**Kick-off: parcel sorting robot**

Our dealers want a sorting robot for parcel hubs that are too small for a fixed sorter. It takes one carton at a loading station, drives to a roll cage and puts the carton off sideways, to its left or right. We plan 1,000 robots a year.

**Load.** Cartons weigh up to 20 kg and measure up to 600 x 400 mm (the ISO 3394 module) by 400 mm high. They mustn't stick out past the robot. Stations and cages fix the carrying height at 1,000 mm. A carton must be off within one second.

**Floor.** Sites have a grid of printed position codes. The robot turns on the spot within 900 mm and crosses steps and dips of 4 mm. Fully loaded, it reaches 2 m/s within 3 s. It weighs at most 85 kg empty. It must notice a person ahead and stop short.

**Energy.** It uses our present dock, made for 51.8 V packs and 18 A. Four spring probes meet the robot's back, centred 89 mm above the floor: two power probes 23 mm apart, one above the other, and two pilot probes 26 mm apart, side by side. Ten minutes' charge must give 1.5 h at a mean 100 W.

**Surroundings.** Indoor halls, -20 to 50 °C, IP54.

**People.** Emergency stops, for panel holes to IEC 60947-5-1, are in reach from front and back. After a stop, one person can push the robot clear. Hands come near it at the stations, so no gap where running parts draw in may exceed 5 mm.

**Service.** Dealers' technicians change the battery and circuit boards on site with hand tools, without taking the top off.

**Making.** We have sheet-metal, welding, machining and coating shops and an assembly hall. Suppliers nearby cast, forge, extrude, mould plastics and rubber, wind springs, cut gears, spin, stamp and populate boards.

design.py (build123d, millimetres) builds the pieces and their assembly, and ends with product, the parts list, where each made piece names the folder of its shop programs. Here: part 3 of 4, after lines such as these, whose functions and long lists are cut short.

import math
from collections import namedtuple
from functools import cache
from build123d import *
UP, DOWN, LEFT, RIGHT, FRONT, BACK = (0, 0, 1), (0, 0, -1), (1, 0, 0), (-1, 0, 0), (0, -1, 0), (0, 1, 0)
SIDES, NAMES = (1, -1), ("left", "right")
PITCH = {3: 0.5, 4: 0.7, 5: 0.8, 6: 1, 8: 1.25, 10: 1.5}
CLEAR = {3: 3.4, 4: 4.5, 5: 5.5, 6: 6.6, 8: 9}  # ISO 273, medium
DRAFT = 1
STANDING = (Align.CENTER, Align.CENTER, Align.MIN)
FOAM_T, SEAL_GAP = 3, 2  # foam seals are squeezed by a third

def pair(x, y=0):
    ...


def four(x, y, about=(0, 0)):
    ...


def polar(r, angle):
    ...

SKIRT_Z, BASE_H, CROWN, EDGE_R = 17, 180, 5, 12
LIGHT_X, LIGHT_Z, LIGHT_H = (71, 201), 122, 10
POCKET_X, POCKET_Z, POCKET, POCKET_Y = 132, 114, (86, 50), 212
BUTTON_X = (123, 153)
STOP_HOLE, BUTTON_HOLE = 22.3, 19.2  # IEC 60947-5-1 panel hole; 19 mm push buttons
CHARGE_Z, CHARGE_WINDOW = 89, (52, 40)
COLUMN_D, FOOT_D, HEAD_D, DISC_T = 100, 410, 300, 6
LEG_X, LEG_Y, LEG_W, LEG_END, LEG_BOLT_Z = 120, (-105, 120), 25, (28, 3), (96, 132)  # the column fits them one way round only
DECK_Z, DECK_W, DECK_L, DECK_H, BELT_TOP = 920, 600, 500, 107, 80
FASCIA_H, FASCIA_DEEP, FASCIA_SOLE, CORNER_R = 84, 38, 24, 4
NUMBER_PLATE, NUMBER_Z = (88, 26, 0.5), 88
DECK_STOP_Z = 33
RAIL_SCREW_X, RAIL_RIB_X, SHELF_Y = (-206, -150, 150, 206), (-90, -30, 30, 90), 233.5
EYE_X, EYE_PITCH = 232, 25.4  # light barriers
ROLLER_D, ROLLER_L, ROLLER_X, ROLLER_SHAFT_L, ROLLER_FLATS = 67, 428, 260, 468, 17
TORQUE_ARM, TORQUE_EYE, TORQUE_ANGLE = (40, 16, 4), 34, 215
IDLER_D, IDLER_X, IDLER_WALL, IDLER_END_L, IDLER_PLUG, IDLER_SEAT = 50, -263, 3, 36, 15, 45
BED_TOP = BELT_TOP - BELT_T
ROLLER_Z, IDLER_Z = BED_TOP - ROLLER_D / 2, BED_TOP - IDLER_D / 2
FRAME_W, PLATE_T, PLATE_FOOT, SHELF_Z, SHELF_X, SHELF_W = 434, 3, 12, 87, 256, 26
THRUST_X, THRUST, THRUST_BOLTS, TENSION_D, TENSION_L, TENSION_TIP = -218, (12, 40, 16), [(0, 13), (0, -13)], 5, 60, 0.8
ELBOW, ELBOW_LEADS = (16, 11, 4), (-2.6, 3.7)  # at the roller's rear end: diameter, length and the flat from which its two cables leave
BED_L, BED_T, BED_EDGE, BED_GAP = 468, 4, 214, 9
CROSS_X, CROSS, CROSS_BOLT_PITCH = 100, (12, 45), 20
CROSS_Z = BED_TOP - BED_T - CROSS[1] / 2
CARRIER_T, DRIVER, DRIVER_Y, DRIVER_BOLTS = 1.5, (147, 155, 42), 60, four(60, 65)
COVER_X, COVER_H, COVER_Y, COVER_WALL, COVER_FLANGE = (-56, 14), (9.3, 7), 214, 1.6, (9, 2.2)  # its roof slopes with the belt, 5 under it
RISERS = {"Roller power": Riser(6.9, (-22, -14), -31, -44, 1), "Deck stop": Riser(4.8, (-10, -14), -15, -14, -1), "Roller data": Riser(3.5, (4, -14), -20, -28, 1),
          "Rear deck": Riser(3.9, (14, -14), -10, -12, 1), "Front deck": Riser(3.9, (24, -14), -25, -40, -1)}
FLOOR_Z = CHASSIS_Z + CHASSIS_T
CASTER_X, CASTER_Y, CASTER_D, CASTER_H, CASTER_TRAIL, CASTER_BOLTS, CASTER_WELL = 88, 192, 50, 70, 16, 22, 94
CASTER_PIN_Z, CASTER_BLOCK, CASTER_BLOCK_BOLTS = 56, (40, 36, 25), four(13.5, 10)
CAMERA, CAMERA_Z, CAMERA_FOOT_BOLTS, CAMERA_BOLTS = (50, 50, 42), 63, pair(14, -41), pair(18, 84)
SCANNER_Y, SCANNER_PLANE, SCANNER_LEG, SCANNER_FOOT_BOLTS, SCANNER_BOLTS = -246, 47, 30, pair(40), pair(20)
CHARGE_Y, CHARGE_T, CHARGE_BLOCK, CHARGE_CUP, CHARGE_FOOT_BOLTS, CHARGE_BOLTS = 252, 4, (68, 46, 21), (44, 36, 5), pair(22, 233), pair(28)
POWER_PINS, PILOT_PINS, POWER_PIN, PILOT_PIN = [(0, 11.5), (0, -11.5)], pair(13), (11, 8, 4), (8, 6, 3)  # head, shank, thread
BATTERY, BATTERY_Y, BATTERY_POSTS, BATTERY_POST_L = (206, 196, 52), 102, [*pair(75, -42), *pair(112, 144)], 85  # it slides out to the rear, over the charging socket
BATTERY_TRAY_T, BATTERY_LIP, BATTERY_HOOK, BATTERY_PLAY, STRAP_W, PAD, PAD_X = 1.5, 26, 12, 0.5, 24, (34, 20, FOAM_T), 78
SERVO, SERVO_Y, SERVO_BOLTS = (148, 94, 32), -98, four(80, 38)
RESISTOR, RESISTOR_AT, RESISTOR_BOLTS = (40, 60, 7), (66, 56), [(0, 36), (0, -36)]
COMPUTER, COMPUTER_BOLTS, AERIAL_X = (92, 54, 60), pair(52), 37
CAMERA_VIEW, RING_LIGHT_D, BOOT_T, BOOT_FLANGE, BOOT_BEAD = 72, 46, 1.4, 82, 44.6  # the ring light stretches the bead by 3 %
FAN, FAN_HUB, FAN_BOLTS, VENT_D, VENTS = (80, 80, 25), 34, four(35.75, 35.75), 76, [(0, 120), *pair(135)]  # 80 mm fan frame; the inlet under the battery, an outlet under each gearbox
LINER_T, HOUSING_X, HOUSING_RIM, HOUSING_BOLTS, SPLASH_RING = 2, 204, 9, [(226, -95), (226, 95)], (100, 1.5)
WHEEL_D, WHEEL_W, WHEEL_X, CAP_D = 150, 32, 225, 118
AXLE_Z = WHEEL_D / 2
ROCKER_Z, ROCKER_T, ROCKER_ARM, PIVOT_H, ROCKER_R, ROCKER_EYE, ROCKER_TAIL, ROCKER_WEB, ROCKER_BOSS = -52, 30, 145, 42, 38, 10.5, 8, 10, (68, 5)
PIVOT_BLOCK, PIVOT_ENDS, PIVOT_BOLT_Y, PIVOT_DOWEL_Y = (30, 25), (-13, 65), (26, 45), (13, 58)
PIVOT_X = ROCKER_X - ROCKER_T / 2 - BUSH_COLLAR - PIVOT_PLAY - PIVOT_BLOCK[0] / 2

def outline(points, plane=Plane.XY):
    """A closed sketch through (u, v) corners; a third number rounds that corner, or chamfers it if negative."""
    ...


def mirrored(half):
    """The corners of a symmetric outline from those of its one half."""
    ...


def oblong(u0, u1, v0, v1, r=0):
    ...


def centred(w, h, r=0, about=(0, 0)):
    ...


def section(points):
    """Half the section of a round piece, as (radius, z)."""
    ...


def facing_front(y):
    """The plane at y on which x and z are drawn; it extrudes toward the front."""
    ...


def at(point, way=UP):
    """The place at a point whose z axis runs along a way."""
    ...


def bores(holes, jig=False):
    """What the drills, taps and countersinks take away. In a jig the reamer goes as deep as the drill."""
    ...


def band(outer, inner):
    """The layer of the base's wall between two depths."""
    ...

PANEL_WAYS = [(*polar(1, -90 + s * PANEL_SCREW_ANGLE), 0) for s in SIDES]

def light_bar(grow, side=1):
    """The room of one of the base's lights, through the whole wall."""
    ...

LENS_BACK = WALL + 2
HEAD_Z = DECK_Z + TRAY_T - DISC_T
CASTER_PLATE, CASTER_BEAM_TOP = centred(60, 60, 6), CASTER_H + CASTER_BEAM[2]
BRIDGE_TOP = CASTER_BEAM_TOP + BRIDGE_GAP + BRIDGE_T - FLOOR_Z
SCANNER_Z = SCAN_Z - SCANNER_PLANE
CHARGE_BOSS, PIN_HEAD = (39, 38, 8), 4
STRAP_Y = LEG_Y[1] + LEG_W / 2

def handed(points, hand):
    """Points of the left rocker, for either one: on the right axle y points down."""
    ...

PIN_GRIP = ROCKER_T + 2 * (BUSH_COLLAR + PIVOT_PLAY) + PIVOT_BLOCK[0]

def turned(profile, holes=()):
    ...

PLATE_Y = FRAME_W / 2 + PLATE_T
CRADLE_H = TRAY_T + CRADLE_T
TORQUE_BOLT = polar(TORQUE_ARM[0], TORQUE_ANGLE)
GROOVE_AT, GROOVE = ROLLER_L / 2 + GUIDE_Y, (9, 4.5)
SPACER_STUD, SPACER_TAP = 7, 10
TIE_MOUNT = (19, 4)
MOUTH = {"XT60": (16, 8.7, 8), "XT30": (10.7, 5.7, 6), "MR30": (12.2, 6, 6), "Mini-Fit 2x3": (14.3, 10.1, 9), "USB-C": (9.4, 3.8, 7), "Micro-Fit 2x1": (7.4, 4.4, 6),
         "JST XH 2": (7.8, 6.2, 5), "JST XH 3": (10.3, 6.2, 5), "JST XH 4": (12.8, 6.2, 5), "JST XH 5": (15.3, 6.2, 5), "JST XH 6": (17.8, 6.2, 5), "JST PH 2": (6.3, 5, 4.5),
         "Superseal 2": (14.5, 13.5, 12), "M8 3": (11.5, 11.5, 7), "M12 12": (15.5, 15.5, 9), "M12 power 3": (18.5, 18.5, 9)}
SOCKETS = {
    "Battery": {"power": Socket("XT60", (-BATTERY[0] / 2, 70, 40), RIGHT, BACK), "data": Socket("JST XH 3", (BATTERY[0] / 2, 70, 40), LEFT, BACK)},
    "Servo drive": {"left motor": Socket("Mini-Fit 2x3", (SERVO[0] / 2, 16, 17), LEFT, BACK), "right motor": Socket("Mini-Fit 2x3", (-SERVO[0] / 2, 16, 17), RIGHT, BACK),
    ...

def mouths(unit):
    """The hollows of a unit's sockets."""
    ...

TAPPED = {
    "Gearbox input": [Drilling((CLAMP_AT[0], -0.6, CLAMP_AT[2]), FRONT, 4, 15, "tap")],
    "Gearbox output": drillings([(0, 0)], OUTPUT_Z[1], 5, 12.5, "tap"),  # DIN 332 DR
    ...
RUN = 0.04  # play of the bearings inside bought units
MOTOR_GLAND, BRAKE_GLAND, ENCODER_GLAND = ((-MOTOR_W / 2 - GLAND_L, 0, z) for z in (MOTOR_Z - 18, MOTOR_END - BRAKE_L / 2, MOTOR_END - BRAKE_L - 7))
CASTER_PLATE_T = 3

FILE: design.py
def make_caster_plate():
    with BuildPart() as plate:
        extrude(outline(CASTER_PLATE, Plane.XY.offset(CASTER_H)), -CASTER_PLATE_T)
        with Locations(four(CASTER_BOLTS, CASTER_BOLTS)):
            Hole(CLEAR[6] / 2, CASTER_H)
        revolve(section([(0, CASTER_H), (21, CASTER_H), (21, 62), (6, 62), (6, 56), (10, 56), (10, 54), (0, 54)]), Axis.Z)  # race and king pin
    return plate.part


def make_caster_fork():
    axle = CASTER_D / 2
    with BuildPart() as fork:
        revolve(section([(6 + RUN, 56.05), (22, 56.05), (22, 61.95, 1.5), (6 + RUN, 61.95)]), Axis.Z)
        for x in (11, -14):
            extrude(outline([(-16, 57), (CASTER_TRAIL - 6, axle - 8, 6), (CASTER_TRAIL + 10, axle - 8, 6), (16, 57)], Plane.YZ.offset(x)), 3)
        with Locations(at((0, CASTER_TRAIL, axle), LEFT)):
            Cylinder(4 - RUN, 31)
    return fork.part


def make_caster_wheel():
    r = CASTER_D / 2
    return turned([(4, -10.9), (8, -10.9), (8, -8), (r - 7, -8), (r - 6, -10), (r, -10, 4), (r, 10, 4), (r - 6, 10), (r - 7, 8), (8, 8), (8, 10.9), (4, 10.9)])


def make_battery():
    with BuildPart() as battery:
        Box(*BATTERY, align=STANDING)
        fillet(battery.edges(), 3)
        add(mouths("Battery"), mode=Mode.SUBTRACT)
    return battery.part


FOOT_T = 2  # mounting flanges of the servo drive, its resistor and the computer


def fins(size, wide, deep, count):
    """The gaps between the cooling fins on top of a case."""
    pitch = wide / count
    return [Solid.extrude(outline(centred(0.6 * pitch, size[1] - 16, 0, ((k + 0.5) * pitch - wide / 2, 0)), Plane.XY.offset(size[2])), (0, 0, -deep)) for k in range(count)]


def make_servo_drive():
    """The chassis plate cools it."""
    with BuildPart() as drive:
        extrude(outline(centred(SERVO[0] + 24, SERVO[1], 4)), FOOT_T)
        with Locations(SERVO_BOLTS):
            Hole(CLEAR[4] / 2)
        extrude(outline(centred(*SERVO[:2], 3)), SERVO[2])
        add(mouths("Servo drive"), mode=Mode.SUBTRACT)
    return drive.part


def make_brake_resistor():
    with BuildPart() as resistor:
        extrude(outline(centred(RESISTOR[0] / 2, RESISTOR[1] + 24, 3)), FOOT_T)
        with Locations(RESISTOR_BOLTS):
            Hole(CLEAR[4] / 2)
        extrude(outline(centred(*RESISTOR[:2], 1)), RESISTOR[2])
    return resistor.part


FAN_FLANGE, FAN_LEAD = 4, (-FAN[0] / 2, -25, 6)


def make_fan_frame():
    """It blows upward, past the four struts that carry its motor."""
    with BuildPart() as frame:
        extrude(outline(centred(*FAN[:2], 4)), FAN[2])
        Hole(VENT_D / 2)
        with Locations(FAN_BOLTS):
            Hole(CLEAR[4] / 2)
        with BuildSketch(Plane.XY.offset(FAN[2])):
            Circle(FAN_HUB / 2)
            for turn in (45, 135):
                Rectangle(FAN[0], 3, rotation=turn)
        extrude(amount=1 - FAN_FLANGE)
        revolve(section(oblong(0, 4 - RUN, FAN_FLANGE, FAN[2])), Axis.Z)
        revolve(section(oblong(0, 12, 8, 16)), Axis.Z)
    return frame.part


def make_fan_rotor():
    with BuildPart() as rotor:
        revolve(section([(0, 1), (FAN_HUB / 2, 1, 2), (FAN_HUB / 2, FAN[2] - FAN_FLANGE), (4, FAN[2] - FAN_FLANGE), (4, 16.1), (12.5, 16.1), (12.5, 7.9), (4, 7.9), (4, FAN_FLANGE - 1), (0, FAN_FLANGE - 1)]), Axis.Z)
        with PolarLocations((FAN_HUB + VENT_D) / 4 - 2.5, 7):
            with Locations((0, 0, 11)):
                Box((VENT_D - FAN_HUB) / 2 + 1, 20, 1.2, rotation=(45, 0, 0))  # flat blades
    return rotor.part


AERIAL_Z = 30


def make_computer():
    with BuildPart() as computer:
        extrude(outline(centred(COMPUTER[0] + 24, 24, 4)), FOOT_T)
        with Locations(COMPUTER_BOLTS):
            Hole(CLEAR[4] / 2)
        extrude(outline(centred(*COMPUTER[:2], 3)), COMPUTER[2])
        add(fins(COMPUTER, 80, 7, 10) + mouths("Computer"), mode=Mode.SUBTRACT)
        with Locations([at((x, -COMPUTER[1] / 2, AERIAL_Z), FRONT) for x, _ in pair(AERIAL_X)]):
            Cylinder(6.35 / 2, 7, align=STANDING)  # SMA, 1/4-36
    return computer.part


def make_antenna():
    with BuildPart() as antenna:
        revolve(section([(0, -5), (5, -5, 2), (4, 52, 3), (0, 52)]), Axis.Z)
        with Locations(at((0, 17, 0), FRONT)):
            Cylinder(4.4, 17, align=STANDING)
            Cylinder(6.35 / 2, 7.5, align=STANDING, mode=Mode.SUBTRACT)
    return antenna.part


def make_laser_scanner():
    with BuildPart() as scanner:
        extrude(outline(centred(50, 50, 5)), 34)
        revolve(section([(0, 34), (21, 34), (19, 62), (20, 62), (20, 70, 3), (0, 70)]), Axis.Z)
        add(bores(TAPPED["Laser scanner"]) + mouths("Laser scanner"), mode=Mode.SUBTRACT)
    return scanner.part


def make_floor_camera():
    with BuildPart() as camera:
        extrude(outline(centred(*CAMERA[:2], 3)), CAMERA[2])
        revolve(section([(0, 0), (9, 0), (9, -7), (7, -7), (6, -5), (0, -5)]), Axis.Z)  # lens
        revolve(section([(14, 0), (RING_LIGHT_D / 2, 0), (RING_LIGHT_D / 2, -4, 1), (14, -3, 1)]), Axis.Z)  # ring light
        add(bores(TAPPED["Floor camera"]) + mouths("Floor camera"), mode=Mode.SUBTRACT)
    return camera.part


STRIP_SOCKET = (85, -250, LIGHT_Z)


def make_light_strip():
    mouth = Plane(STRIP_SOCKET, x_dir=LEFT, z_dir=FRONT)
    with BuildPart() as strip:
        add(light_bar(-1) & band(LENS_BACK, LENS_BACK + 4))
        extrude(outline(centred(9, 6.8), mouth), 10)
        extrude(outline(centred(*MOUTH["JST PH 2"][:2]), mouth), MOUTH["JST PH 2"][2], mode=Mode.SUBTRACT)
    return strip.part


STOP_L, STOP_TRAVEL, STOP_COLLAR, STOP_TAIL, STOP_LEAD_ANGLE, BUTTON_L = 23, 4, 44, 7, 25, 24


def make_stop_switch(socket):
    with BuildPart() as switch:
        revolve(section([(0, -STOP_L), (11, -STOP_L, -1), (11, 0), (STOP_COLLAR / 2, 0), (STOP_COLLAR / 2, 1), (13.5, 1), (13, 7), (5, 7), (5, 0), (7, 0), (7, -2 - STOP_TRAVEL), (0, -2 - STOP_TRAVEL)]), Axis.Z)
        if socket:
            extrude(outline(centred(*MOUTH["JST XH 4"][:2]), Plane.XY.offset(-STOP_L)), MOUTH["JST XH 4"][2], mode=Mode.SUBTRACT)
        else:  # the cable leaves its potted tail sideways
            with Locations((*polar(STOP_HOLE / 2, STOP_LEAD_ANGLE), -STOP_L)):
                Box(STOP_HOLE, STOP_HOLE, 2 * STOP_TAIL, rotation=(0, 0, STOP_LEAD_ANGLE), mode=Mode.SUBTRACT)
    return switch.part


def make_mushroom(d, high):
    return turned([(0, -2), (6.8, -2), (6.8, 0), (5 - RUN, 0), (5 - RUN, 7 + STOP_TRAVEL), (12, 7 + STOP_TRAVEL), (d / 2, high - 7), (d / 2, high - 2, 2.5), (d / 5, high, 15), (0, high)])

def make_push_button():
    with BuildPart() as button:
        revolve(section([(0, -BUTTON_L), (9.5, -BUTTON_L, -1), (9.5, 0), (12, 0), (12, 2.5, -1), (8.2, 2.5), (8.2, 1), (7.8, 1), (7.8, 4, 1), (0, 4)]), Axis.Z)
        extrude(outline(centred(*MOUTH["JST XH 2"][:2]), Plane.XY.offset(-BUTTON_L)), MOUTH["JST XH 2"][2], mode=Mode.SUBTRACT)
    return button.part


def make_roller_shell():
    """Along z, with the groove toward +z; end caps, bearings and magnets turn with it."""
    r, end, groove = ROLLER_D / 2, ROLLER_L / 2, ROLLER_L / 2 - GROOVE_AT
    return turned([(10 + RUN, end), (r, end, -1), (r, groove + 5), (r - 5.5, groove + 3.3), (r - 5.5, groove - 3.3), (r, groove - 5), (r, -end, -1), (10 + RUN, -end), (10 + RUN, 20 - end),
                   (r - 2.5, 20 - end), (r - 2.5, -150), (r - 6, -150), (r - 6, -10), (r - 2.5, -10), (r - 2.5, end - 34), (10 + RUN, end - 34)])


def make_roller_stator():
    """Its two cables leave sideways, from a moulded elbow on the hollow shaft's rear end, over which the nut passes."""
    end, tip = ROLLER_L / 2, ROLLER_SHAFT_L / 2
    with BuildPart() as stator:
        revolve(section([(0, tip), (10, tip, -1), (10, end - 34.1), (12.5, end - 34.1), (12.5, 0), (24, 0, 4), (24, -10), (27, -10), (27, -150), (24, -150), (24, -160, 4), (12.5, -160), (12.5, 20.1 - end),
                         (10, 20.1 - end), (10, -tip, -1), (0, -tip)]), Axis.Z)
        with Locations([(0, y, z) for y, z in four(ROLLER_FLATS / 2 + 2, FRAME_W / 2 + 10)]):
            Box(20, 4, 20, mode=Mode.SUBTRACT)
        with BuildSketch(Plane.XY.offset(-tip)):
            Circle(ELBOW[0] / 2)
            with Locations(polar(ELBOW[0] / 2 + ELBOW[2], TORQUE_ANGLE)):
                Rectangle(ELBOW[0], ELBOW[0], rotation=TORQUE_ANGLE, mode=Mode.SUBTRACT)
        extrude(amount=-ELBOW[1])
    return stator.part


def make_roller_driver():
    with BuildPart() as driver:
        extrude(outline(centred(*DRIVER[:2], 3)), DRIVER[2])
        add(fins(DRIVER, 130, 10, 13) + mouths("Roller driver") + bores(TAPPED["Roller driver"]), mode=Mode.SUBTRACT)
    return driver.part


EYE_H, EYE_LEAD = 11, (-16, 8, 5.5)


def make_parcel_sensor():
    with BuildPart() as sensor:
        extrude(outline(oblong(-16, 16, -3.5, 16.5, 1.5)), EYE_H)
        extrude(outline(centred(14, 7, 3, (0, EYE_H / 2)), facing_front(18)), 2)  # lens
        with Locations(pair(EYE_PITCH / 2)):
            Hole(CLEAR[3] / 2)
    return sensor.part


def make_reflector():
    with BuildPart() as reflector:
        extrude(outline(mirrored([(16, -3.5, 1.5), (16, 4), (9, 10), (9, 18)])), EYE_H)
        with Locations(pair(EYE_PITCH / 2)):
            Hole(CLEAR[3] / 2)
    return reflector.part


# ---------------------------------------------------------------- places

ENDS = [Location(), Rot(0, 0, 180)]  # front, rear
REAR = ENDS[1]
FLOOR, DECK = Pos(0, 0, FLOOR_Z), Pos(0, 0, DECK_Z)
AXLES = [Plane((s * WHEEL_X, 0, AXLE_Z), x_dir=BACK, z_dir=(s, 0, 0)).location for s in SIDES]  # left, right
PIVOTS = [Plane((s * (PIVOT_X - PIVOT_BLOCK[0] / 2 + PIN_GRIP), -ROCKER_ARM, PIVOT_H), x_dir=DOWN, z_dir=(-s, 0, 0)).location for s in SIDES]
BRIDGES, CASTER_BEAMS = ([Pos(0, -s * CASTER_Y, z) for s in SIDES] for z in (FLOOR_Z, CASTER_H))
CASTER_PIVOTS = [Plane((0, -s * CASTER_Y, CASTER_PIN_Z), x_dir=DOWN, z_dir=(0, s, 0)).location for s in SIDES]
CASTERS = [(x, -s * CASTER_Y) for s in SIDES for x, _ in pair(CASTER_X)]
LIGHTS = [Location(), Pos(0, 0, 2 * LIGHT_Z) * Rot(0, 180, 0)]
CHARGE = Plane((0, CHARGE_Y, CHARGE_Z), x_dir=RIGHT, z_dir=BACK).location
CONTACT_END, LUG_T = -CHARGE_BOSS[2] - 0.5, 0.8
FACES = [end * DECK * Pos(0, -DECK_L / 2, 0) for end in ENDS]
PLATES = [end * DECK * facing_front(-FRAME_W / 2).location for end in ENDS]  # x and height on a side plate, z outward from its inner face
SHELVES = [end * DECK * Pos(0, -SHELF_Y, SHELF_Z) for end in ENDS]
ROLLER, IDLER = (DECK * Pos(x, 0, z) * Plane.XZ.location for x, z in ((ROLLER_X, ROLLER_Z), (IDLER_X, IDLER_Z)))
BOTH_WAYS = [Location(), Rot(180, 0, 0)]
ARM_ENDS = [ROLLER * Pos(TORQUE_BOLT) * way for way in BOTH_WAYS]
IDLER_ENDS = [IDLER * way * Pos(0, 0, ROLLER_L / 2) for way in BOTH_WAYS]
THRUSTS = [DECK * Pos(THRUST_X, 0, IDLER_Z) * Plane.XZ.location * way for way in BOTH_WAYS]
NUMBER = FACES[1] * Pos(0, 0, FASCIA_H) * Rot(90 - DRAFT, 0, 0) * Pos(0, NUMBER_Z - FASCIA_H)
CARRIER_Z = DECK_Z + CROSS_Z - CROSS[1] / 2 - CARRIER_T
BED = DECK * Pos(0, 0, BED_TOP - BED_T)
STOP_AT = [((0, -DECK_L / 2, DECK_Z + DECK_STOP_Z), FRONT), ((POCKET_X, POCKET_Y, POCKET_Z), BACK)]  # deck, base
STOPS = [Plane(point, x_dir=LEFT, z_dir=way).location for point, way in STOP_AT]
BUTTONS = [Plane((-x, POCKET_Y, POCKET_Z), x_dir=LEFT, z_dir=BACK).location for x in BUTTON_X]
BATTERY_Z = FLOOR_Z + BATTERY_POST_L + BATTERY_TRAY_T
STRAP = Plane((0, STRAP_Y, LEG_BOLT_Z[1]), x_dir=LEFT, z_dir=BACK).location
UNIT_AT = {"Battery": (0, BATTERY_Y, BATTERY_Z), "Servo drive": (0, SERVO_Y, FLOOR_Z), "Computer": (0, -CASTER_Y, FLOOR_Z + BRIDGE_TOP),
           "Laser scanner": (0, SCANNER_Y, SCANNER_Z), "Floor camera": (0, 0, CAMERA_Z), "Brake resistor": (*RESISTOR_AT, FLOOR_Z), "Fan": (*VENTS[0], FLOOR_Z),
           "Roller driver": (0, DRIVER_Y, CARRIER_Z + CARRIER_T)}
E_TRAY_Y = LEG_Y[0] - LEG_W / 2
RACK = facing_front(E_TRAY_Y).location
SUNK = 0.1  # countersunk heads lie this far under the face


def above(spots, z, frames=(Location(),)):
    """Places at (x, y) spots and height z, in each of the frames."""
    return [frame * Pos(x, y, z) for frame in frames for x, y in spots]


def below(spots, z, frames=(Location(),)):
    """The same, upside down."""
    return [place * Rot(180, 0, 0) for place in above(spots, z, frames)]


def along(frames, *heights):
    return [frame * Pos(0, 0, z) for frame in frames for z in heights]


def on_rockers(spots, z, side=above):
    """Places on the left rocker, and then their mirror images on the right one."""
    return [place for axle, hand in zip(AXLES, SIDES) for place in side(handed(spots, hand), ROCKER_Z + z, [axle])]


def each(places, piece):
    return [place * piece for place in places]


# ---------------------------------------------------------------- wiring

VOLTS, DECK_LEAD_X = 51.8, 134
LINK = ["+24V", "GND", "RUN_A", "RUN_B", "LIFT", "BAT_SENSE", "MID_SENSE", "DRIVE_SENSE", "DOCK_SENSE", "STOP_A_SENSE", "STOP_B_SENSE", "RESET", "PRECHARGE", "FAN"]
PINS = {  # the nets of each socket, from pin 1 on
    "Power board": {"J1": ["GND", "BAT+"], "J2": ["GND", "CHARGE+"], "J3": ["GND", "VDRIVE"], "J4": ["GND", "VDECK"], "J5": ["+24V_CTL", *LINK[1:]], "J6": ["+24V", "GND"], "J7": ["STOP_A", "COIL_A", "STOP_B", "COIL_B"],
                    "J8": ["+24V", "STOP_A", "+24V", "STOP_B", "ON", "GND", "+24V", "RELEASE"], "J9": ["PILOT_A", "PILOT_B"], "J10": ["+24V_AUX", "GND", "COIL_A", "GND", "COIL_B"],
                    "J11": ["BRAKE+", "GND"], "J12": ["BRAKE+", "GND"], "J13": ["+24V_AUX", "FAN_SINK"]},
    "Control board": {"J1": LINK, "J2": ["+24V", "GND", "FRONT_LAMP", "FRONT_EYE"], "J3": ["+24V", "GND", "REAR_LAMP", "REAR_EYE"], "J4": ["BUS_A", "BUS_B", "GND"], "J5": ["HOST_A", "HOST_B", "GND"],
                      "J6": ["CAN_H", "CAN_L", "ENABLE", "GND"], "J7": ["+24V", "GND", "NEAR", "MIDDLE", "FAR"], "J8": ["+24V", "BASE_LAMP"] * 2, "J9": ["BUS_A", "BUS_B", "GND"]},
    "Deck board": {"J1": ["+24V", "GND", "LAMP", "EYE"], "J2": ["+24V", "GND", "EYE"]},
}

Tie = namedtuple("Tie", "on at along d up", defaults=(UP,))  # a mount, and the diameter of its bundle
CRADLE_TOP, BRIDGE_Z, LEG_OUT = DECK_Z + CRADLE_H, FLOOR_Z + BRIDGE_TOP, LEG_X + LEG_W / 2
REARWARD = {"charge": (-1, (-26, 128), 120, 7.9), "buttons": (-1, (26, 137), 140, 5.4), "battery power": (-1, (0, 145), 160, 7.3),  # side, place on the wheel housing, height on the rear leg, diameter
            "battery data": (1, (0, 145), 160, 3.5)}
TIES = {
    "socket": Tie("Caster bridge-2", (-40, CASTER_Y, BRIDGE_Z), BACK, 7.9), "scanner": Tie("Caster bridge-1", (CASTER_X, -CASTER_Y, BRIDGE_Z), FRONT, 4.4),
    "stop 1": Tie("Caster bridge-2", (-CASTER_X, CASTER_Y, BRIDGE_Z), LEFT, 4), "stop 2": Tie("Caster bridge-2", (CASTER_X, CASTER_Y, BRIDGE_Z), LEFT, 4),
    **{f"light {k + 1}": Tie("Computer-1", (s * COMPUTER[0] / 2, -CASTER_Y, LIGHT_Z), FRONT, 2.8, (s, 0, 0)) for k, s in enumerate(SIDES)},
    **{name: Tie(f"Column leg-{3 if s > 0 else 4}", (s * LEG_OUT, LEG_Y[1], z), BACK, d, (s, 0, 0)) for name, (s, _, z, d) in REARWARD.items()},
    **{f"{name} arch": Tie(f"Wheel housing-{1 if s > 0 else 2}", (s * HOUSING_X, *spot), BACK, d, (-s, 0, 0)) for name, (s, spot, _, d) in REARWARD.items()},
    **{f"{side} brake": Tie("Servo drive-1", (s * 45, SERVO_Y + 12, FLOOR_Z + SERVO[2]), FRONT, 3.4) for side, s in zip(NAMES, SIDES)},
    "link": Tie("Servo drive-1", (0, SERVO_Y - 36, FLOOR_Z + SERVO[2]), LEFT, 6.9),
    **{f"roller {lead}": Tie("Rear plate-1", (CROSS_X + 30, PLATE_Y, DECK_Z + z), RIGHT, d, BACK) for lead, z, d in (("motor", 44, 6.8), ("feedback", 24, 4.7))},
    **{f"fan {k + 1}": Tie("Chassis plate-1", (*spot, FLOOR_Z), FRONT, 3.4) for k, spot in enumerate([(-70, 45), (-100, -54)])},
}
TIE_PLACES = [Plane(tie.at, x_dir=tie.along, z_dir=tie.up).location for tie in TIES.values()]
HOLDS = {name: {"tie": f"Tie mount-{k + 1}", "at": tuple(Vector(tie.at) + Vector(tie.up) * (TIE_MOUNT[1] + tie.d / 2 + 0.1)), "along": tie.along} for k, (name, tie) in enumerate(TIES.items())}
for name, riser in RISERS.items():
    HOLDS[f"{name} entry"] = {"by": "Cable entry-1", "at": (*riser.port, BASE_H - DISC_T), "along": UP}
    for place, x, y in (("head", riser.head, 32), ("edge", riser.edge, COVER_Y - 4)):
        HOLDS[f"{name} {place}"] = {"by": "glue", "on": "Cradle-1", "at": (x, riser.side * y, CRADLE_TOP + riser.d / 2), "along": (0, riser.side, 0)}
BASE_WIRED, MAST_WIRED, COLUMN_WIRED, DECK_WIRED, BATTERY_WIRED = "Socket screw-2", "Head screw-4", "Foot screw-4", "Ear screw-8", "Strap screw-2"
COLOURS = ["brown", "blue", "white", "black", "grey", "pink", "yellow", "green", "violet"]


def on_board(board, ref, n=1, **words):
    return {"board": f"{board}-{n}", "ref": ref, "keyed": "labelled; like plugs that reach each other's sockets have the same pin order", **words}


def on_unit(unit, socket, **words):
    by, point, out, row = SOCKETS[unit][socket]
    return {"on": f"{unit}-1", "by": by, "at": tuple(Vector(UNIT_AT[unit]) + Vector(point)), "out": out, "row": row, **words}


def on_piece(copy, by, place, point, out, row=LEFT, **words):
    """An end that is given in the coordinates of its piece."""
    turn = Location((0, 0, 0), place.orientation)
    return {"on": copy, "by": by, "at": tuple((place * Pos(point)).position), "out": tuple((turn * Pos(out)).position), "row": tuple((turn * Pos(row)).position), **words}


def strands(nets, start, end, size, amps, first=1, colours=COLOURS):
    """Single wires from neighbouring pins, the first of them given, to pins 1, 2 and so on."""
    return [[net, f"{start}.{first + k}", f"{end}.{k + 1}", f"{size} {colours[first + k - 1]}", amps] for k, net in enumerate(nets)]


def heavy(nets, size, amps):
    return {"wires": strands(nets, "a", "b", f"{size} silicone", amps, colours=("black", "red"))}


def cable(kind, nets, amps):
    return {"cables": [{"kind": kind, "from": "a", "to": "b", "cores": [[net, str(k + 1), str(k + 1), COLOURS[k], amps] for k, net in enumerate(nets)]}]}


def covered(cover, *via):
    return {"via": list(via), "cover": cover}


def harness(name, after, ends, runs, **conductors):
    stops = [stop for run in runs for stop in (run["via"] if isinstance(run, dict) else run)]
    return {"name": name, "after": after, "ends": ends, "holds": {stop: HOLDS[stop] for stop in stops if stop in HOLDS}, "runs": runs, **conductors}


def up_column(name):
    """A run from the column's foot to the end of the cable cover."""
    riser = RISERS[name]
    return [f"{name} entry", 778, (riser.head, riser.side * 4, HEAD_Z - 20), f"{name} head", 179, f"{name} edge"]


def inline(x, y, z, way, **words):
    """One half of a sealed plug pair behind a fascia."""
    return {"by": "M8 4", "at": (x, y, DECK_Z + z), "out": (way, 0, 0), "row": UP, "keyed": "the stop circuit's pair has pins and sockets the other way round", **words}


# Supply rails
#   VBAT    51.8 V, 25 A fuse   the battery. It is charged at 18 A through an ideal diode: the contacts are dead off the dock, and a flat or switched-off robot charges too.
#                               The dock switches on when it finds 1 kohm between the pilot contacts, which are joined to nothing else.
#   VDRIVE  51.8 V, 16 A        through the DC relays K1 and K2 in series; each coil is fed through one contact of both stop buttons.
#                               K1 closes first; then K4, whose coil shares K2's stop channel, charges the drives through a PTC across K2.
#                               The controller reads the voltage behind each relay before it closes it, and won't start with one welded.
#                               The servo drive's chopper holds this rail under 64 V when the battery is full or cut off.
#   VDECK   51.8 V, 10 A fuse   from VDRIVE
#   +24V    1.67 A, 1.3 A used  converter with a heat sink on the power board: computer, camera, brakes, coils
#   +24V_CTL 0.4 A, 0.35 A used a second one: control board, scanner, sensors, lamps
#   +24V_AUX 0.4 A, 0.3 A used  a third one: servo logic, fan. The latching power button switches all three on and off.
#   BRAKE+  24 V, 0.6 A         through both stop channels and relay K3, so a stop closes the brakes by wire; while the second rear button is held they lift, for pushing the robot
#   +3V3    1 A                 converter on the control board: controller, inertial unit, CAN and RS485
# Loads, with their driver or input and their harness
#   wheel motors                servo drive on VDRIVE, over CAN: Servo power, Servo data, Left motor, Right motor, Resistor; Servo logic brings 24 V, and both stop channels to its torque-off inputs
#   wheel brakes                power board: Left brake, Right brake
#   wheel encoders              servo drive, which goes on counting through a stop: Left encoder, Right encoder
#   belt roller and its encoder roller driver on VDECK, over RS485: Roller power, Roller data, Roller motor, Roller feedback
#   fan                         power board, switched by the temperatures that battery and servo drive report: Fan
#   stop and push buttons       power board: Deck stop, Stop lead, Rear panel
#   laser scanner               three inputs of the control board: Scanner
#   floor camera                computer: Camera, Computer power, Computer data
#   parcel sensors and lamps    control board: Front deck, Rear deck, Front lamp, Rear lamp, Front sensor, Rear sensor, Base lights
POWER, CONTROL, DECK_PINS = PINS.values()
DATA_CABLE = "2x2x0.14 twisted pair cable"
PHASES, QUADRATURE = ["U", "V", "W"], ["+5V", "0V", "A+", "A-", "B+", "B-"]
STOP_PAIR, DECK_ENDS = (66, -239, 12), (("Front", "J2", 1, (-108, -239, 18)), ("Rear", "J3", -1, (108, 239, 18)))
HARNESSES = [
    harness("Battery power", BASE_WIRED, {"a": on_board("Power board", "J1"), "b": on_unit("Battery", "power", after=BATTERY_WIRED)},
            [["a", 205, (-190, -172, 152), (-203, -125, 152), "battery power arch", 142, "battery power", 72, (-135, 160, 158), "b"]], **heavy(POWER["J1"], "AWG14", 18)),
    harness("Servo power", BASE_WIRED, {"a": on_board("Power board", "J3"), "b": on_unit("Servo drive", "power")}, [["a", 185, (-52, -172, 150), (-28, -145, 138), (-24, -100, 122), "b"]], **heavy(POWER["J3"], "AWG14", 8)),
    harness("Servo logic", BASE_WIRED, {"a": on_board("Power board", "J10"), "b": on_unit("Servo drive", "logic")}, [covered("sleeve", "a", 110, (-48, -150, 112), (-37, -122, 104), "b")], wires=strands(POWER["J10"], "a", "b", "AWG24", 0.2)),
    harness("Resistor", "Servo screw-4", {"a": on_piece("Brake resistor-1", "lead", Pos(UNIT_AT["Brake resistor"]), (-15, -RESISTOR[1] / 2, 3), FRONT, pitch=0), "b": on_unit("Servo drive", "resistor")},
            [["a", 78, (63, -8, 33), "b"]], wires=strands(["RB+", "RB-"], "a", "b", "AWG18 silicone", 2)),
    harness("Fan", "Fan screw-4", {"a": on_piece("Fan frame-1", "lead", Pos(UNIT_AT["Fan"]), FAN_LEAD, RIGHT, UP, pitch=0), "b": on_board("Power board", "J13", after=BASE_WIRED)},
            [covered("sleeve", "a", 70, (-62, 85, 35), "fan 1", 108, (-78, -5, 33), "fan 2", 142, (-101, -115, 42), (-115, -138, 56), (-133, -149, 76), "b")], wires=strands(POWER["J13"], "a", "b", "AWG24", 0.1)),
    harness("Charging", BASE_WIRED,  # its lugs go under their screws on the bench, and it comes in with the socket
            {"a": on_board("Power board", "J2"), "pilot": on_board("Power board", "J9"),
             **{end: on_piece(f"Power contact-{k + 1}", "ring M4", CHARGE, (*spot, CONTACT_END), LEFT, DOWN) for k, (end, spot) in enumerate(zip(("plus", "minus"), POWER_PINS))},
             **{f"pilot {k + 1}": on_piece(f"Pilot contact-{k + 1}", "ring M3", CHARGE, (*spot, CONTACT_END), out, DOWN) for k, (spot, out) in enumerate(zip(PILOT_PINS, (LEFT, FRONT)))}},
            [["a", 175, (-190, -172, 128), (-202, -125, 128), "charge arch"], ["pilot", 185, (-185, -158, 92), (-202, -130, 115), "charge arch"],
             covered("braid", "charge arch", 160, (-168, 47, 127), "charge", 160, (-125, 158, 106), (-65, 158, 96), "socket"),
             ["socket", 75, (-36, 232, 96), "plus"], ["socket", 75, (-34, 236, 80), "minus"], ["socket", 70, (-44, 234, 88), "pilot 1"], ["socket", 100, (-25, 226, 84), (6, 230, 64), "pilot 2"]],
            wires=[["GND", "a.1", "minus.1", "AWG14 silicone black", 18], ["CHARGE+", "a.2", "plus.1", "AWG14 silicone red", 18],
                   *[[net, f"pilot.{k + 1}", f"pilot {k + 1}.1", f"AWG24 {COLOURS[k]}", 0.01] for k, net in enumerate(POWER["J9"])]]),
    harness("Board link", BASE_WIRED, {"a": on_board("Power board", "J5"), "b": on_board("Control board", "J1")}, [covered("braid", "a", 96, (-68, -150, 84), "link", 96, (68, -150, 84), "b")],
            wires=strands(["+24V_CTL>+24V", *LINK[1:]], "a", "b", "AWG24", 0.4, colours=2 * COLOURS)),
    harness("Computer power", BASE_WIRED, {"a": on_board("Power board", "J6"), "b": on_unit("Computer", "power")}, [covered("twisted", "a", 65, (-58, -154, 122), (-38, -142, 121), "b")], wires=strands(POWER["J6"], "a", "b", "AWG22", 0.4)),
    harness("Rear panel", BASE_WIRED,
            {"a": on_board("Power board", "J8"), "stop": on_piece("Base stop switch-1", "JST XH 4", STOPS[1], (0, 0, -STOP_L), DOWN),
             **{end: on_piece(button, "JST XH 2", place, (0, 0, -BUTTON_L), DOWN, keyed="red and white housings") for end, button, place in zip(("on", "release"), ("Power button-1", "Push button-1"), BUTTONS)}},
            [covered("sleeve", "a", 230, (-198, -156, 108), (-210, -130, 130), (-200, -60, 137), "buttons arch", 118, (-160, 70, 139), "buttons"), ["buttons", 170, (-170, 150, 135), (-160, 140, 95), (-128, 166, 116), "on"],
             ["buttons", 170, (-175, 160, 145), (-180, 145, 108), (-156, 160, 112), "release"],
             covered("sleeve", "buttons", 140, (-146, 160, 112), (-125, 188, 94), "stop 1", 185, (-40, 190, 103), "stop 2", 160, (150, 175, 92), (152, 145, 106), "stop")],
            wires=[*strands(POWER["J8"][:4], "a", "stop", "AWG24", 0.75), *strands(POWER["J8"][4:6], "a", "on", "AWG24", 0.01, 5), *strands(POWER["J8"][6:], "a", "release", "AWG24", 0.6, 7)]),
    harness("Battery data", BASE_WIRED, {"a": on_board("Control board", "J9"), "b": on_unit("Battery", "data", after=BATTERY_WIRED)},
            [["a", 195, (190, -162, 148), (204, -130, 147), "battery data arch", 144, "battery data", 80, (130, 162, 158), "b"]], **cable(DATA_CABLE, CONTROL["J9"], 0.02)),
    harness("Servo data", BASE_WIRED, {"a": on_board("Control board", "J6"), "b": on_unit("Servo drive", "data")}, [["a", 120, (42, -153, 102), (25, -122, 98), "b"]], **cable(DATA_CABLE, CONTROL["J6"], 0.02)),
    harness("Computer data", BASE_WIRED, {"a": on_board("Control board", "J5"), "b": on_unit("Computer", "data")}, [["a", 105, (66, -160, 128), (44, -148, 132), (30, -128, 124), "b"]], **cable(DATA_CABLE, CONTROL["J5"], 0.02)),
    harness("Camera", BASE_WIRED, {"a": on_unit("Computer", "camera"), "b": on_unit("Floor camera", "usb")}, [["a", 105, "b"]], cables=[{"kind": "USB cable", "d": 3.5, "from": "a", "to": "b", "amps": 0.4}]),
    harness("Scanner", BASE_WIRED, {"a": on_board("Control board", "J7"), "b": on_unit("Laser scanner", "io")},
            [["a", 85, (112, -158, 93), "scanner", 100, (72, -234, 84), "b"]], **cable("5x0.14 cable", CONTROL["J7"], 0.13)),
    harness("Base lights", BASE_WIRED, {"a": on_board("Control board", "J8"), **{f"strip {k + 1}": on_piece(f"Light strip-{k + 1}", "JST PH 2", LIGHTS[k], STRIP_SOCKET, BACK) for k in range(2)}},
            [covered("twisted", "a", 85, (75, -165, 135), "light 1", 120, (95, -215, 150), "strip 1"), covered("twisted", "a", 205, (60, -180, 152), (-30, -178, 149), "light 2", 120, (-95, -215, 150), "strip 2")],
            wires=[wire for k in range(2) for wire in strands(CONTROL["J8"][:2], "a", f"strip {k + 1}", "AWG24", 0.05, 2 * k + 1)]),
    *[harness(f"{side.title()} motor", "Servo screw-4", {"a": on_piece(f"Motor stator-{k + 1}", "lead", AXLES[k], MOTOR_GLAND, RIGHT, UP, pitch=0), "b": on_unit("Servo drive", f"{side} motor")},
              [covered("sleeve", "a", 85, (s * 118, -66, 58), "b")], wires=strands([*PHASES, "FRAME"], "a", "b", "AWG18 silicone", 5.5))
      for k, (side, s) in enumerate(zip(NAMES, SIDES))],
    *[harness(f"{side.title()} brake", BASE_WIRED, {"a": on_piece(f"Motor brake-{k + 1}", "lead", AXLES[k], BRAKE_GLAND, RIGHT, UP, pitch=0), "b": on_board("Power board", ref)},
              [covered("sleeve", "a", 62, (s * 54, -58, 80), f"{side} brake", 150 + 30 * s, (s * 22 - 14, -119, 90), (-48, -154, 100 + 5 * s), "b")], wires=strands(POWER[ref], "a", "b", "AWG24 flex", 0.3))
      for k, (side, s, ref) in enumerate(zip(NAMES, SIDES, ("J11", "J12")))],
    *[harness(f"{side.title()} encoder", "Servo screw-4", {"a": on_piece(f"Motor encoder-{k + 1}", "lead", AXLES[k], ENCODER_GLAND, RIGHT, UP, pitch=0), "b": on_unit("Servo drive", f"{side} encoder")},
              [["a", 120, (s * 42, -68, 96), (s * 54, -95, 102), "b"]], **cable("3x2x0.08 twisted pair flex cable", QUADRATURE, 0.1))
      for k, (side, s) in enumerate(zip(NAMES, SIDES))],
    # The column's five cables are drawn in on the bench; their lower plugs hang out to the front, and go into the boards from there
    harness("Roller power", MAST_WIRED, {"a": on_board("Power board", "J4", after=COLUMN_WIRED), "b": on_unit("Roller driver", "power", after=DECK_WIRED)},
            [["a", 250, (-44, -192, 154), (-14, -165, 156), (-22, -45, 142), *up_column("Roller power"), 146, (-26, 240, 944), "b"]], **cable("2x1.5 cable", POWER["J4"], 8)),
    harness("Roller data", MAST_WIRED, {"a": on_board("Control board", "J4", after=COLUMN_WIRED), "b": on_unit("Roller driver", "data", after=DECK_WIRED)},
            [["a", 200, (42, -155, 128), (22, -120, 134), (4, -40, 148), *up_column("Roller data"), 126, (-6, 238, 943), "b"]], **cable(DATA_CABLE, CONTROL["J4"], 0.02)),
    harness("Deck stop", MAST_WIRED, {"a": on_board("Power board", "J7", after=COLUMN_WIRED), "b": inline(*STOP_PAIR, -1, mates="Stop lead.a", after=DECK_WIRED)},
            [["a", 220, (-36, -158, 130), (-12, -125, 136), (-10, -42, 146), *up_column("Deck stop"), 69, (0, -234, 932), "b"]], **cable("4x0.25 cable", POWER["J7"], 0.75)),
    harness("Stop lead", DECK_WIRED, {"a": inline(*STOP_PAIR, 1, mates="Deck stop.b"), "b": on_piece("Deck stop switch-1", "lead", STOPS[0] * Rot(0, 0, STOP_LEAD_ANGLE), (0, 0, STOP_TAIL / 2 - STOP_L), LEFT, UP, pitch=0)},
            [["a", 180, (123, -234, 950), (95, -228, 967), (33, -230, 965), "b"]], **cable("4x0.25 cable", POWER["J7"], 0.75)),
    *[harness(f"{end} deck", MAST_WIRED, {"a": on_board("Control board", ref, after=COLUMN_WIRED), "b": inline(*plugs, s, mates=f"{end} lamp.a", after=DECK_WIRED)},
              [["a", 200, (44, -157, 146 + 8 * s), (26 + 2 * s, -120, 147 + 6 * s), (RISERS[f"{end} deck"].port[0], -40, 148), *up_column(f"{end} deck"), 87 - 28 * s, (RISERS[f"{end} deck"].edge - 14 * s, -s * 234, 930), "b"]],
              **cable("4x0.14 cable", [*CONTROL[ref][:2], *[f"{here}>{there}" for here, there in zip(CONTROL[ref][2:], DECK_PINS["J1"][2:])]], 0.06))
      for end, ref, s, plugs in DECK_ENDS],
    # Each deck board has its lead and its sensor's lead soldered in before it is dipped in varnish
    *[harness(f"{end} lamp", f"Sensor screw-{4 * k + 4}",
              {"a": inline(*plugs, -s, mates=f"{end} deck.b"), "b": {"by": "strip", "at": (-s * 156, -s * 241, 972), "along": (s * 0.6, 0, 0.8)}, "pads": on_board("Deck board", "J1", k + 1)},
              [["a", 50, (-s * 158, -s * 240, 950), "b"], ["b", 31, (-s * 143, -s * 242, 981), "pads"]], **cable("4x0.14 cable", DECK_PINS["J1"], 0.06), wires=strands(DECK_PINS["J1"], "b", "pads", "0.14 mm2", 0.06))
      for k, (end, _, s, plugs) in enumerate(DECK_ENDS)],
    *[harness(f"{end} sensor", f"Sensor screw-{4 * k + 4}", {"a": on_piece(f"Parcel sensor-{k + 1}", "lead", SHELVES[k] * Pos(EYE_X, 0), EYE_LEAD, RIGHT, UP, pitch=0), "b": on_board("Deck board", "J2", k + 1)},
              [["a", 108, (s * 190, -s * 230, 1013), (s * 176, -s * 238, 1003), (s * 148, -s * 244, 985), "b"]], **cable("3x0.08 cable", DECK_PINS["J2"], 0.02))
      for k, (end, _, s, _) in enumerate(DECK_ENDS)],
    # The roller's two cables go ahead of its shaft through side plate, torque arm and nut; their screens end on the plugs' shells
    *[harness(f"Roller {lead}", "Roller nut-2", {"a": on_piece("Roller stator-1", "lead", ROLLER * Rot(0, 0, TORQUE_ANGLE), (ELBOW[2], across, -(ROLLER_SHAFT_L + ELBOW[1]) / 2), LEFT, UP, pitch=0),
                                                 "b": on_unit("Roller driver", lead, fitted_in_place=lead == "motor")},
              [["a", lengths[0], way[0], f"roller {lead}", lengths[1], way[1], "b"]], **conductors)
      for across, (lead, lengths, way, conductors) in zip(ELBOW_LEADS, (
          ("motor", (134, 108), [(215, 238, 954), (64, 216, 962)], cable("3x1 screened cable", PHASES, 10)),
          ("feedback", (139, 138), [(210, 236, 944), (50, 220, 951)], cable("5x2x0.14 screened twisted pair cable", [*QUADRATURE, "HALL_U", "HALL_V", "HALL_W"], 0.05))))],
]

# ---------------------------------------------------------------- assembly

def copies(piece, count, group=0):
    """The names of one group of so many copies."""
    return [f"{piece}-{group * count + k + 1}" for k in range(count)]


def put(names, way=UP, travel=200):
    return {"put": [names] if isinstance(names, str) else names, "from": way, "travel": travel}


def fitted(name, how):
    return {"put": [name], "in_place": how}


def built(name, steps, way=UP, travel=200):
    """A group that is built aside, and then put in."""
    return [{"group": name, "steps": steps}, put("@" + name, way, travel)]


def rings(bearing, n):
    return [f"{bearing} inner ring-{n}", f"{bearing} outer ring-{n}"]


def tie_mounts(*on):
    return [put(f"Tie mount-{k + 1}", tie.up, 20) for k, tie in enumerate(TIES.values()) if tie.on in on]


def drive_steps(k, side):
    n, out, inward = k + 1, (SIDES[k], 0, 0), (-SIDES[k], 0, 0)
    drive = [put(ROCKERS[k]), put(f"Pivot bush-{n}", out, 30), put(f"Pivot bush-{n + 2}", inward, 30),
             put([f"Gearbox {part}-{n}" for part in ("housing", "output", "input")], inward, 80), put(copies("Gearbox screw", 4, k), out, 60),
             put([f"Motor {part}-{n}" for part in ("stator", "rotor", "brake", "encoder")], inward, 60), put(copies("Motor screw", 4, k), inward, 130), put(f"Clamp screw-{n}", (0, 0, SIDES[k]), 60)]
    return [put(copies("Dowel", 2, 2 + k), out, 30), *built(f"{side} drive", drive, out, 200), put(copies("Beam screw", 2, k), out, 60)]


def wheel_steps(k, side):
    n, out = k + 1, (SIDES[k], 0, 0)
    wheel = [put(f"Wheel hub-{n}"), fitted(f"Tyre-{n}", "poured")]  # the tyre is injected round the hub in its mould
    return [put(f"Pivot pin-{n}", out, 80), put(f"Pin clip-{n}", UP, 60), put(f"Wheel spring-{n}"),
            *built(f"{side} spring cap", [put(f"Spring cap-{n}"), put(f"Buffer-{n + 2}", DOWN, 20)]), put(f"Spring nut-{n}", UP, 40),
            put(f"Wheel housing-{n}", out, 60), put(copies("Housing screw", 2, k)), put(f"Arch seal-{n}", out, 20), put(f"Splash ring-{n}", out, 60),
            *built(f"{side} wheel", wheel, out, 60), put(f"Wheel washer-{n}", out, 30), put(f"Wheel screw-{n}", out, 40), put(f"Hub cap-{n}", out, 30), put(copies("Hub cap screw", 3, k), out, 30)]


def caster_steps(k, end):
    n, out = k + 1, (0, -SIDES[k], 0)
    beam = [put(f"Caster block-{n}"), put(f"Pivot bush-{n + 4}", (0, SIDES[k], 0), 30), put(f"Pivot bush-{n + 6}", out, 30), put(f"Caster beam-{n}", UP, 20),
            put(copies("Caster block screw", 4, k) + copies("Caster buffer", 2, k), UP, 30), put(copies("Caster cup", 2, k), DOWN, 100),
            *[put([f"Caster {part}-{m}" for part in ("plate", "fork", "wheel")], DOWN, 100) for m in (2 * k + 1, 2 * k + 2)], put(copies("Caster screw", 8, k), DOWN, 100)]
    return [put(f"Caster yoke-{n}"), put(copies("Yoke screw", 2, k)), *built(f"{end} casters", beam), put(f"Caster pin-{n}", out, 120), put(f"Pin clip-{n + 2}")]


def vent_steps(k):
    return [*built(f"filter {k + 1}", [put(f"Vent grille-{k + 1}"), put(f"Filter mat-{k + 1}", UP, 20)], DOWN, 30), put(copies("Grille screw", 4, k), DOWN, 30)]


def plate_steps(k, plate):
    out, inward = (0, -SIDES[k], 0), (0, SIDES[k], 0)
    return [put(plate), put([*copies("Ear nut", 4, k), f"Arm nut-{k + 1}"], inward, 20), put(copies("Fascia standoff", 4, k), inward, 40),
            put(copies("Deck standoff", 3, k), inward, 30), put(copies("Sensor nut", 4, k), DOWN, 10),
            put(f"Thrust block-{k + 1}", out, 40), put(copies("Thrust screw", 2, k), inward, 30), *tie_mounts(plate)]


def roller_steps(k):
    """The nut is only run up snug, as the flats' shoulders are small; the arm takes the torque."""
    return [put(f"{piece}-{k + 1}", (0, -SIDES[k], 0), 40) for piece in ("Torque arm", "Arm screw", "Roller nut")]


def rail_steps(k):
    n, out = k + 1, (0, -SIDES[k], 0)
    return [put(f"Deck board-{n}", out, 30), put(copies("Deck board screw", 3, k), out, 30), put([f"Parcel sensor-{n}", f"Reflector-{n}"], UP, 30), put(copies("Sensor screw", 4, k), UP, 30),
            *built(f"rail {n}", [put(f"Rail-{n}"), put(f"Deck lens-{n}", DOWN, 30), *[put("Number plate-1", BACK, 20)] * k], UP, 80), put(copies("Rail screw", 4, k), DOWN, 100)]


def shell_steps(k, end, panel):
    out, inward = (0, -SIDES[k], 0), (0, SIDES[k], 0)
    steps = [put(f"Shell half-{k + 1}"), put(f"Seam seal-{k + 1}", inward, 20), *built(f"{end} panel", panel, out), put(copies("Boss screw", 2, k), inward, 300)]
    return [*built(f"{end} shell", steps, out, 320), *[put(name, [SIDES[k] * v for v in way], 40) for name, way in zip(copies("Panel screw", 2, k), PANEL_WAYS)]]


def made(material, finish, **words):
    return {"material": material, "finish": finish, **words}


def unit(name, material, finish, grams, **words):
    return {"bought": name, "material": material, "finish": finish, "grams": grams, **words}


def thread(male, d, pitch, start, end):
    return {"male": male, "d": d, "pitch": pitch, "from": tuple(start), "to": tuple(end)}


def tapped(piece):
    return [thread(False, h.d, PITCH[h.d], h.at, Vector(h.at) + Vector(h.along) * h.depth) for h in TAPPED[piece]]


def hex_spacer(d, length, grams):
    threads = [thread(True, d, PITCH[d], (0, 0, 0), (0, 0, -SPACER_STUD)), thread(False, d, PITCH[d], (0, 0, length), (0, 0, length - SPACER_TAP))]
    return unit(f"hexagon spacer M{d} x {length}, male and female, with thread lock", "steel", "zinc steel", grams, threads=threads)


STEEL, SHEET, SHAFT, ALU, ALU_SHEET = "mild steel S235", "steel DC01", "steel C45", "aluminium 6061-T6", "aluminium 5052-H32"
SILVER, WHITE, BLACK, GREY, OPAL = "#c4c7cd paint", "#f0efec plastic", "#17191c plastic", "dark grey paint", "#d5dde4 plastic"
MADE = {
    "Shell half": made("PC-ABS", SILVER), "Front panel": made("PC-ABS", BLACK), "Rear panel": made("PC-ABS", BLACK), "Base lens": made("PC", OPAL),
    "Rating plate": made(ALU_SHEET, "#e8e8e6 paint"), "Hub cap": made("PC-ABS", SILVER), "Tyre": made("TPU", "black rubber"),
    "Column tube": made(STEEL, SILVER), "Foot disc": made(STEEL, SILVER), "Head disc": made(STEEL, SILVER), "Gusset": made(STEEL, SILVER), "Column leg": made(STEEL, SILVER),
    "Column insert": made("acrylic", "#2b2d30 plastic"),
    "Front fascia": made("PC-ABS", WHITE), "Rear fascia": made("PC-ABS", WHITE), "Rail": made("PC-ABS", BLACK), "Deck lens": made("PC", OPAL), "Undertray": made(ALU_SHEET, "#f0efec paint"),
    "Roller cover": made(ALU_SHEET, "#f0efec paint"), "Idler cover": made(ALU_SHEET, "#f0efec paint"), "Number plate": made(ALU_SHEET, "#55565e paint"), "Cable cover": made("PC-ABS", BLACK),
    "Chassis plate": made(STEEL, GREY), "Caster bridge": made(STEEL, "zinc steel"), "Camera bracket": made(SHEET, "zinc steel"), "Scanner bracket": made(SHEET, "zinc steel"),

    "Charge bracket": made(STEEL, "zinc steel"), "Shell bracket": made(SHEET, "zinc steel"), "Battery tray": made(SHEET, "zinc steel"), "Battery strap": made(SHEET, "zinc steel"),
    "Battery pad": made("foam", "black rubber"), "Electronics tray": made(ALU_SHEET, "aluminium"), "Charge block": made("acetal (POM)", BLACK),
    "Power contact": made("brass C360", "silver"), "Pilot contact": made("brass C360", "silver"), "Charge seal": made("foam", "black rubber"),
    "Wheel housing": made("PC-ABS", BLACK), "Splash ring": made("rubber EPDM", "black rubber"), "Caster cup": made("TPE", "black rubber"), "Camera boot": made("TPE", "black rubber"), "Scanner pane": made("acrylic", BLACK),
    "Caster beam": made("structural steel S355", "zinc steel"), "Caster block": made(ALU, "aluminium"), "Caster yoke": made(STEEL, "zinc steel"), "Caster pin": made(SHAFT, "blackened steel"),
    "Caster buffer": made("rubber NR", "black rubber"), "Vent grille": made(SHEET, "zinc steel"), "Filter mat": made("foam", "dark grey rubber"),
    "Power board": made("FR4", "green plastic"), "Control board": made("FR4", "green plastic"), "Deck board": made("FR4", "white plastic"),
    "Rocker": made(ALU, "aluminium"), "Right rocker": made(ALU, "aluminium"), "Axle beam": made(ALU, "aluminium"), "Pivot block": made(ALU, "aluminium"),
    "Pivot pin": made(SHAFT, "blackened steel"), "Post foot": made("free-cutting steel 11SMnPb30", "zinc steel"),
    "Spring cap": made(ALU, "aluminium"), "Wheel spring": made("spring steel", "blackened steel"), "Buffer": made("rubber NR", "black rubber"),
    "Wheel hub": made(ALU, "black anodised aluminium"), "Wheel washer": made(STEEL, "zinc steel"), "Thrust block": made(STEEL, "zinc steel"),
    "Nip guard": made("aluminium 6063-T6", "black anodised aluminium"), "Guard link": made(SHEET, "zinc steel"),
    "Cradle": made(ALU_SHEET, "aluminium"), "Front plate": made(ALU_SHEET, "black anodised aluminium"), "Rear plate": made(ALU_SHEET, "black anodised aluminium"), "Cross member": made(ALU, "aluminium"),
    "Slider bed": made(ALU_SHEET, "grey anodised aluminium"), "Bed strip": made(ALU_SHEET, "grey anodised aluminium"), "Driver carrier": made(ALU_SHEET, "aluminium"),
    "Idler tube": made(ALU, "aluminium"), "Idler end": made(ALU, "aluminium"), "Idler shaft": made(SHAFT, "blackened steel"), "Idler spacer": made(ALU, "aluminium"), "Torque arm": made(STEEL, "zinc steel"),
}
MOTOR = "servo motor 48 V 200 W, 0.64 N m, 3000 rpm, 60 mm flange, with 0.64 N m spring brake and 2500-line encoder"
GEARBOX = "planetary gearbox size 60, 9:1, keyed 16 mm shaft, output bearings for 1200 N radial, clamping hub, lip seal"
CASTER = "swivel castor 50 x 20, polyurethane wheel, sealed ball bearings (2RS), 70 high, 60 kg"
MOTOR_ROLLER = "direct-drive servo motor roller 67 x 428, 48 V 400 W, 4.8 N m, with Hall sensors, encoder and two screened cables, IP54"
COOLING_FAN = "axial fan 80 x 80 x 25, 24 V 2.4 W, 70 m3/h, 45 Pa, ball bearings, IP55"
DECK_STOP, BASE_STOP = (f"emergency stop button 22 mm, {d} mm mushroom, latching, 2 NC, 24 V 3 A, {sealed}" for d, sealed in ((30, "potted cable, IP67"), (40, "IP65")))
BOUGHT = {
    "Motor stator": unit(MOTOR, "aluminium", "black paint", 620), "Motor rotor": unit(MOTOR, "steel", "steel", 280),
    "Motor brake": unit(MOTOR, "steel", GREY, 330), "Motor encoder": unit(MOTOR, "PBT", BLACK, 70),
    "Gearbox housing": unit(GEARBOX, "steel", "steel", 650, threads=tapped("Gearbox housing")), "Gearbox output": unit(GEARBOX, "steel", "steel", 210, threads=tapped("Gearbox output")),
    "Gearbox input": unit(GEARBOX, "steel", "steel", 120, threads=tapped("Gearbox input")),
    "Pivot bush": unit("flanged plain bush 12 x 14 x 12, PTFE-lined bronze", "bronze", "bronze", 5),
    "Caster plate": unit(CASTER, "steel", "zinc steel", 140), "Caster fork": unit(CASTER, "steel", "zinc steel", 120), "Caster wheel": unit(CASTER, "polyurethane", "light grey plastic", 60),
    "Battery": unit("lithium-ion battery pack 51.8 V 12.4 Ah, cells chargeable at 0 to 60 C, with 60 W heater, BMS protection and thermistor", "aluminium", "#27477a paint", 5000),
    "Servo drive": unit("two-channel servo drive 24-72 V, 2 x 10 A, 20 A peak, CAN, 24 V logic supply, safe torque off, brake chopper", "aluminium", "black anodised aluminium", 520),
    "Brake resistor": unit("flat aluminium-housed braking resistor 10 ohm 50 W, 500 J a pulse, with leads", "aluminium", "aluminium", 45),
    "Fan frame": unit(COOLING_FAN, "PBT", BLACK, 60), "Fan rotor": unit(COOLING_FAN, "PBT", BLACK, 30),
    "Computer": unit("fanless navigation computer 24 V 8 W with Wi-Fi 802.11 a/b/g/n", "aluminium", "black anodised aluminium", 380,
                     threads=[thread(True, 6.35, 0.7, (x, -COMPUTER[1] / 2, AERIAL_Z), (x, -COMPUTER[1] / 2 - 7, AERIAL_Z)) for x, _ in pair(AERIAL_X)]),
    "Antenna": unit("Wi-Fi stub antenna, angled SMA", "TPE", BLACK, 8, threads=[thread(False, 6.35, 0.7, (0, 17, 0), (0, 9.5, 0))]),
    "Laser scanner": unit("laser obstacle scanner, 3 m, 24 V 3 W, IP65", "PC", BLACK, 130, threads=tapped("Laser scanner")),
    "Floor camera": unit("QR code camera with ring light, USB 5 V 2 W, IP65", "aluminium", "black anodised aluminium", 140, threads=tapped("Floor camera")),
    "Light strip": unit("flexible LED strip cast in polyurethane, 24 V 1 W, with a two-pin socket", "polyurethane", "white plastic", 8),
    "Deck stop switch": unit(DECK_STOP, "PA6", "#f3d9a0 plastic", 18, threads=[thread(True, 22, 1, (0, 0, 0), (0, 0, STOP_TAIL - STOP_L))]), "Deck stop button": unit(DECK_STOP, "PA6", "#c8380c plastic", 6),
    "Base stop switch": unit(BASE_STOP, "PA6", "#5a1420 plastic", 18, threads=[thread(True, 22, 1, (0, 0, 0), (0, 0, -STOP_L))]), "Base stop button": unit(BASE_STOP, "PA6", "#c0182c plastic", 12),
    "Stop nut": unit("panel nut M22 x 1", "PA6", BLACK, 2, threads=[thread(False, 22, 1, (0, 0, 0), (0, 0, 4))]),
    **{name: unit(f"stainless push button 19 mm, {action}, 1 NO, 60 V 1 A, IP65", "stainless steel", "stainless steel", 20, threads=[thread(True, 19, 1, (0, 0, 0), (0, 0, -BUTTON_L))])
       for name, action in (("Power button", "latching"), ("Push button", "momentary"))},
    "Button nut": unit("panel nut M19 x 1", "brass", "nickel", 3, threads=[thread(False, 19, 1, (0, 0, 0), (0, 0, 3))]),
    "Roller shell": unit(MOTOR_ROLLER, "steel", "zinc steel", 2500),
    "Roller stator": unit(MOTOR_ROLLER, "steel", "steel", 3000, threads=[thread(True, 20, 1.5, (0, 0, s * FRAME_W / 2), (0, 0, s * ROLLER_SHAFT_L / 2)) for s in SIDES]),
    "Roller driver": unit("servo roller driver 36-72 V, 10 A, 25 A peak, RS485, potted, with sealed sockets, IP65", "aluminium", "black anodised aluminium", 750, threads=tapped("Roller driver")),
    "Belt": unit("endless conveyor belt 420 x 1.5, inside length 1226, antistatic PVC on polyester, with guide strip", "PVC", "#2a2b2d rubber", 950, flexible=True),
    "Parcel sensor": unit("retro-reflective infrared sensor 24 V 0.4 W, with lead, IP67", "PBT", BLACK, 20), "Reflector": unit("miniature prism reflector", "acrylic", "dark red plastic", 6),
    "Idler bearing inner ring": {"bought": "BEARING 6201"}, "Idler bearing outer ring": {"bought": "BEARING 6201"},
    "Grommet": unit("rubber grommet for a 44 mm hole in 6 mm plate", "rubber", "black rubber", 7),
    "Cable entry": unit("slit rubber cable entry for an 84 mm hole in 6 mm plate, five ports", "rubber", "black rubber", 35),
    **{f"{name} seal": unit(f"self-adhesive EPDM foam strip {wide} x {FOAM_T}", "foam", "dark grey rubber", grams) for name, wide, grams in (("Shell", 5, 3), ("Skirt", 10, 3), ("Arch", 8, 1), ("Seam", 3, 0.1))},
    "Drain strap": unit("antistatic drag strap, conductive rubber", "rubber", "black rubber", 3),
    "Tie mount": unit("self-adhesive cable tie mount 19 x 19", "PA6", "white plastic", 1),
    "Battery post": hex_spacer(5, BATTERY_POST_L, 36),
    "Parcel": unit("parcel, carton 250 x 250 x 240", "card", "#2ea4bd paint", 300, prop=True),
}
STANDARD = {
    "ISO7380 M3x6": ["Board screw", "Deck board screw", "Pilot lug screw", "Cover screw"], "ISO7380 M4x6": ["Computer screw", "Grille screw"], "ISO7380 M4x30": ["Fan screw"],
    "ISO7380 M4x8": ["Housing screw", "Servo screw", "Resistor screw", "Camera screw", "Scanner screw", "Drain screw", "Power lug screw", "Carrier screw", "Driver screw", "Fascia screw", "Undertray screw"],
    "ISO7380 M4x12": ["Panel screw", "Block screw", "Guard screw"], "ISO7380 M5x10": ["Bracket screw", "Socket screw", "Strap screw", "Post screw", "Tray screw", "Ear screw", "Arm screw"],
    "ISO7380 M6x10": ["Caster screw"], "ISO7380 M6x12": ["Bridge screw", "Yoke screw", "Frame screw", "Thrust screw"], "ISO7380 M6x16": ["Caster block screw"], "ISO7380 M8x25": ["Pivot screw", "Leg screw"],
    "ISO4762 M3x16": ["Sensor screw"], "ISO4762 M4x12": ["Clamp screw"], "ISO4762 M5x16": ["Motor screw"], "ISO4762 M5x14": ["Wheel screw"], "ISO4762 M6x14": ["Head screw"], "ISO4762 M8x40": ["Beam screw"], "ISO4017 M5x60": ["Tension screw"],
    "ISO10642 M4x10": ["Hub cap screw", "Bed screw"], "ISO10642 M5x25": ["Gearbox screw"], "ISO10642 M6x20": ["Foot screw"], "TAPPING 2.9x9.5": ["Boss screw"], "TAPPING 3.5x13": ["Rail screw"],
    "CLINCH M3": ["Sensor nut"], "CLINCH M4": ["Bracket nut", "Undertray nut"], "CLINCH M5": ["Ear nut", "Arm nut"], "CLINCH M6": ["Head nut"],
    "STANDOFF M3x10": ["Board standoff"], "STANDOFF M3x14": ["Deck standoff"], "STANDOFF M4x28": ["Fascia standoff"], "STANDOFF M4x30": ["Stop standoff"],
    "ISO2338 6x16": ["Dowel"], "ROD M10x140": ["Spring rod"], "ISO7040 M10": ["Spring nut"], "ISO4032 M5": ["Tension nut"], "ISO4035 M20x1.5": ["Roller nut"], "DIN6799 9": ["Pin clip"],
}
LOCKED = [f"{name} screw" for name in ("Bridge", "Caster", "Caster block", "Yoke", "Bracket", "Socket", "Strap", "Camera", "Servo", "Resistor", "Computer", "Post", "Tray", "Board", "Deck board", "Pivot", "Leg", "Foot", "Motor", "Gearbox",
                                       "Beam", "Wheel", "Clamp", "Head", "Undertray", "Ear", "Arm", "Frame", "Thrust", "Guard", "Bed", "Carrier", "Driver")] + ["Roller nut"]  # none of them touches PC-ABS
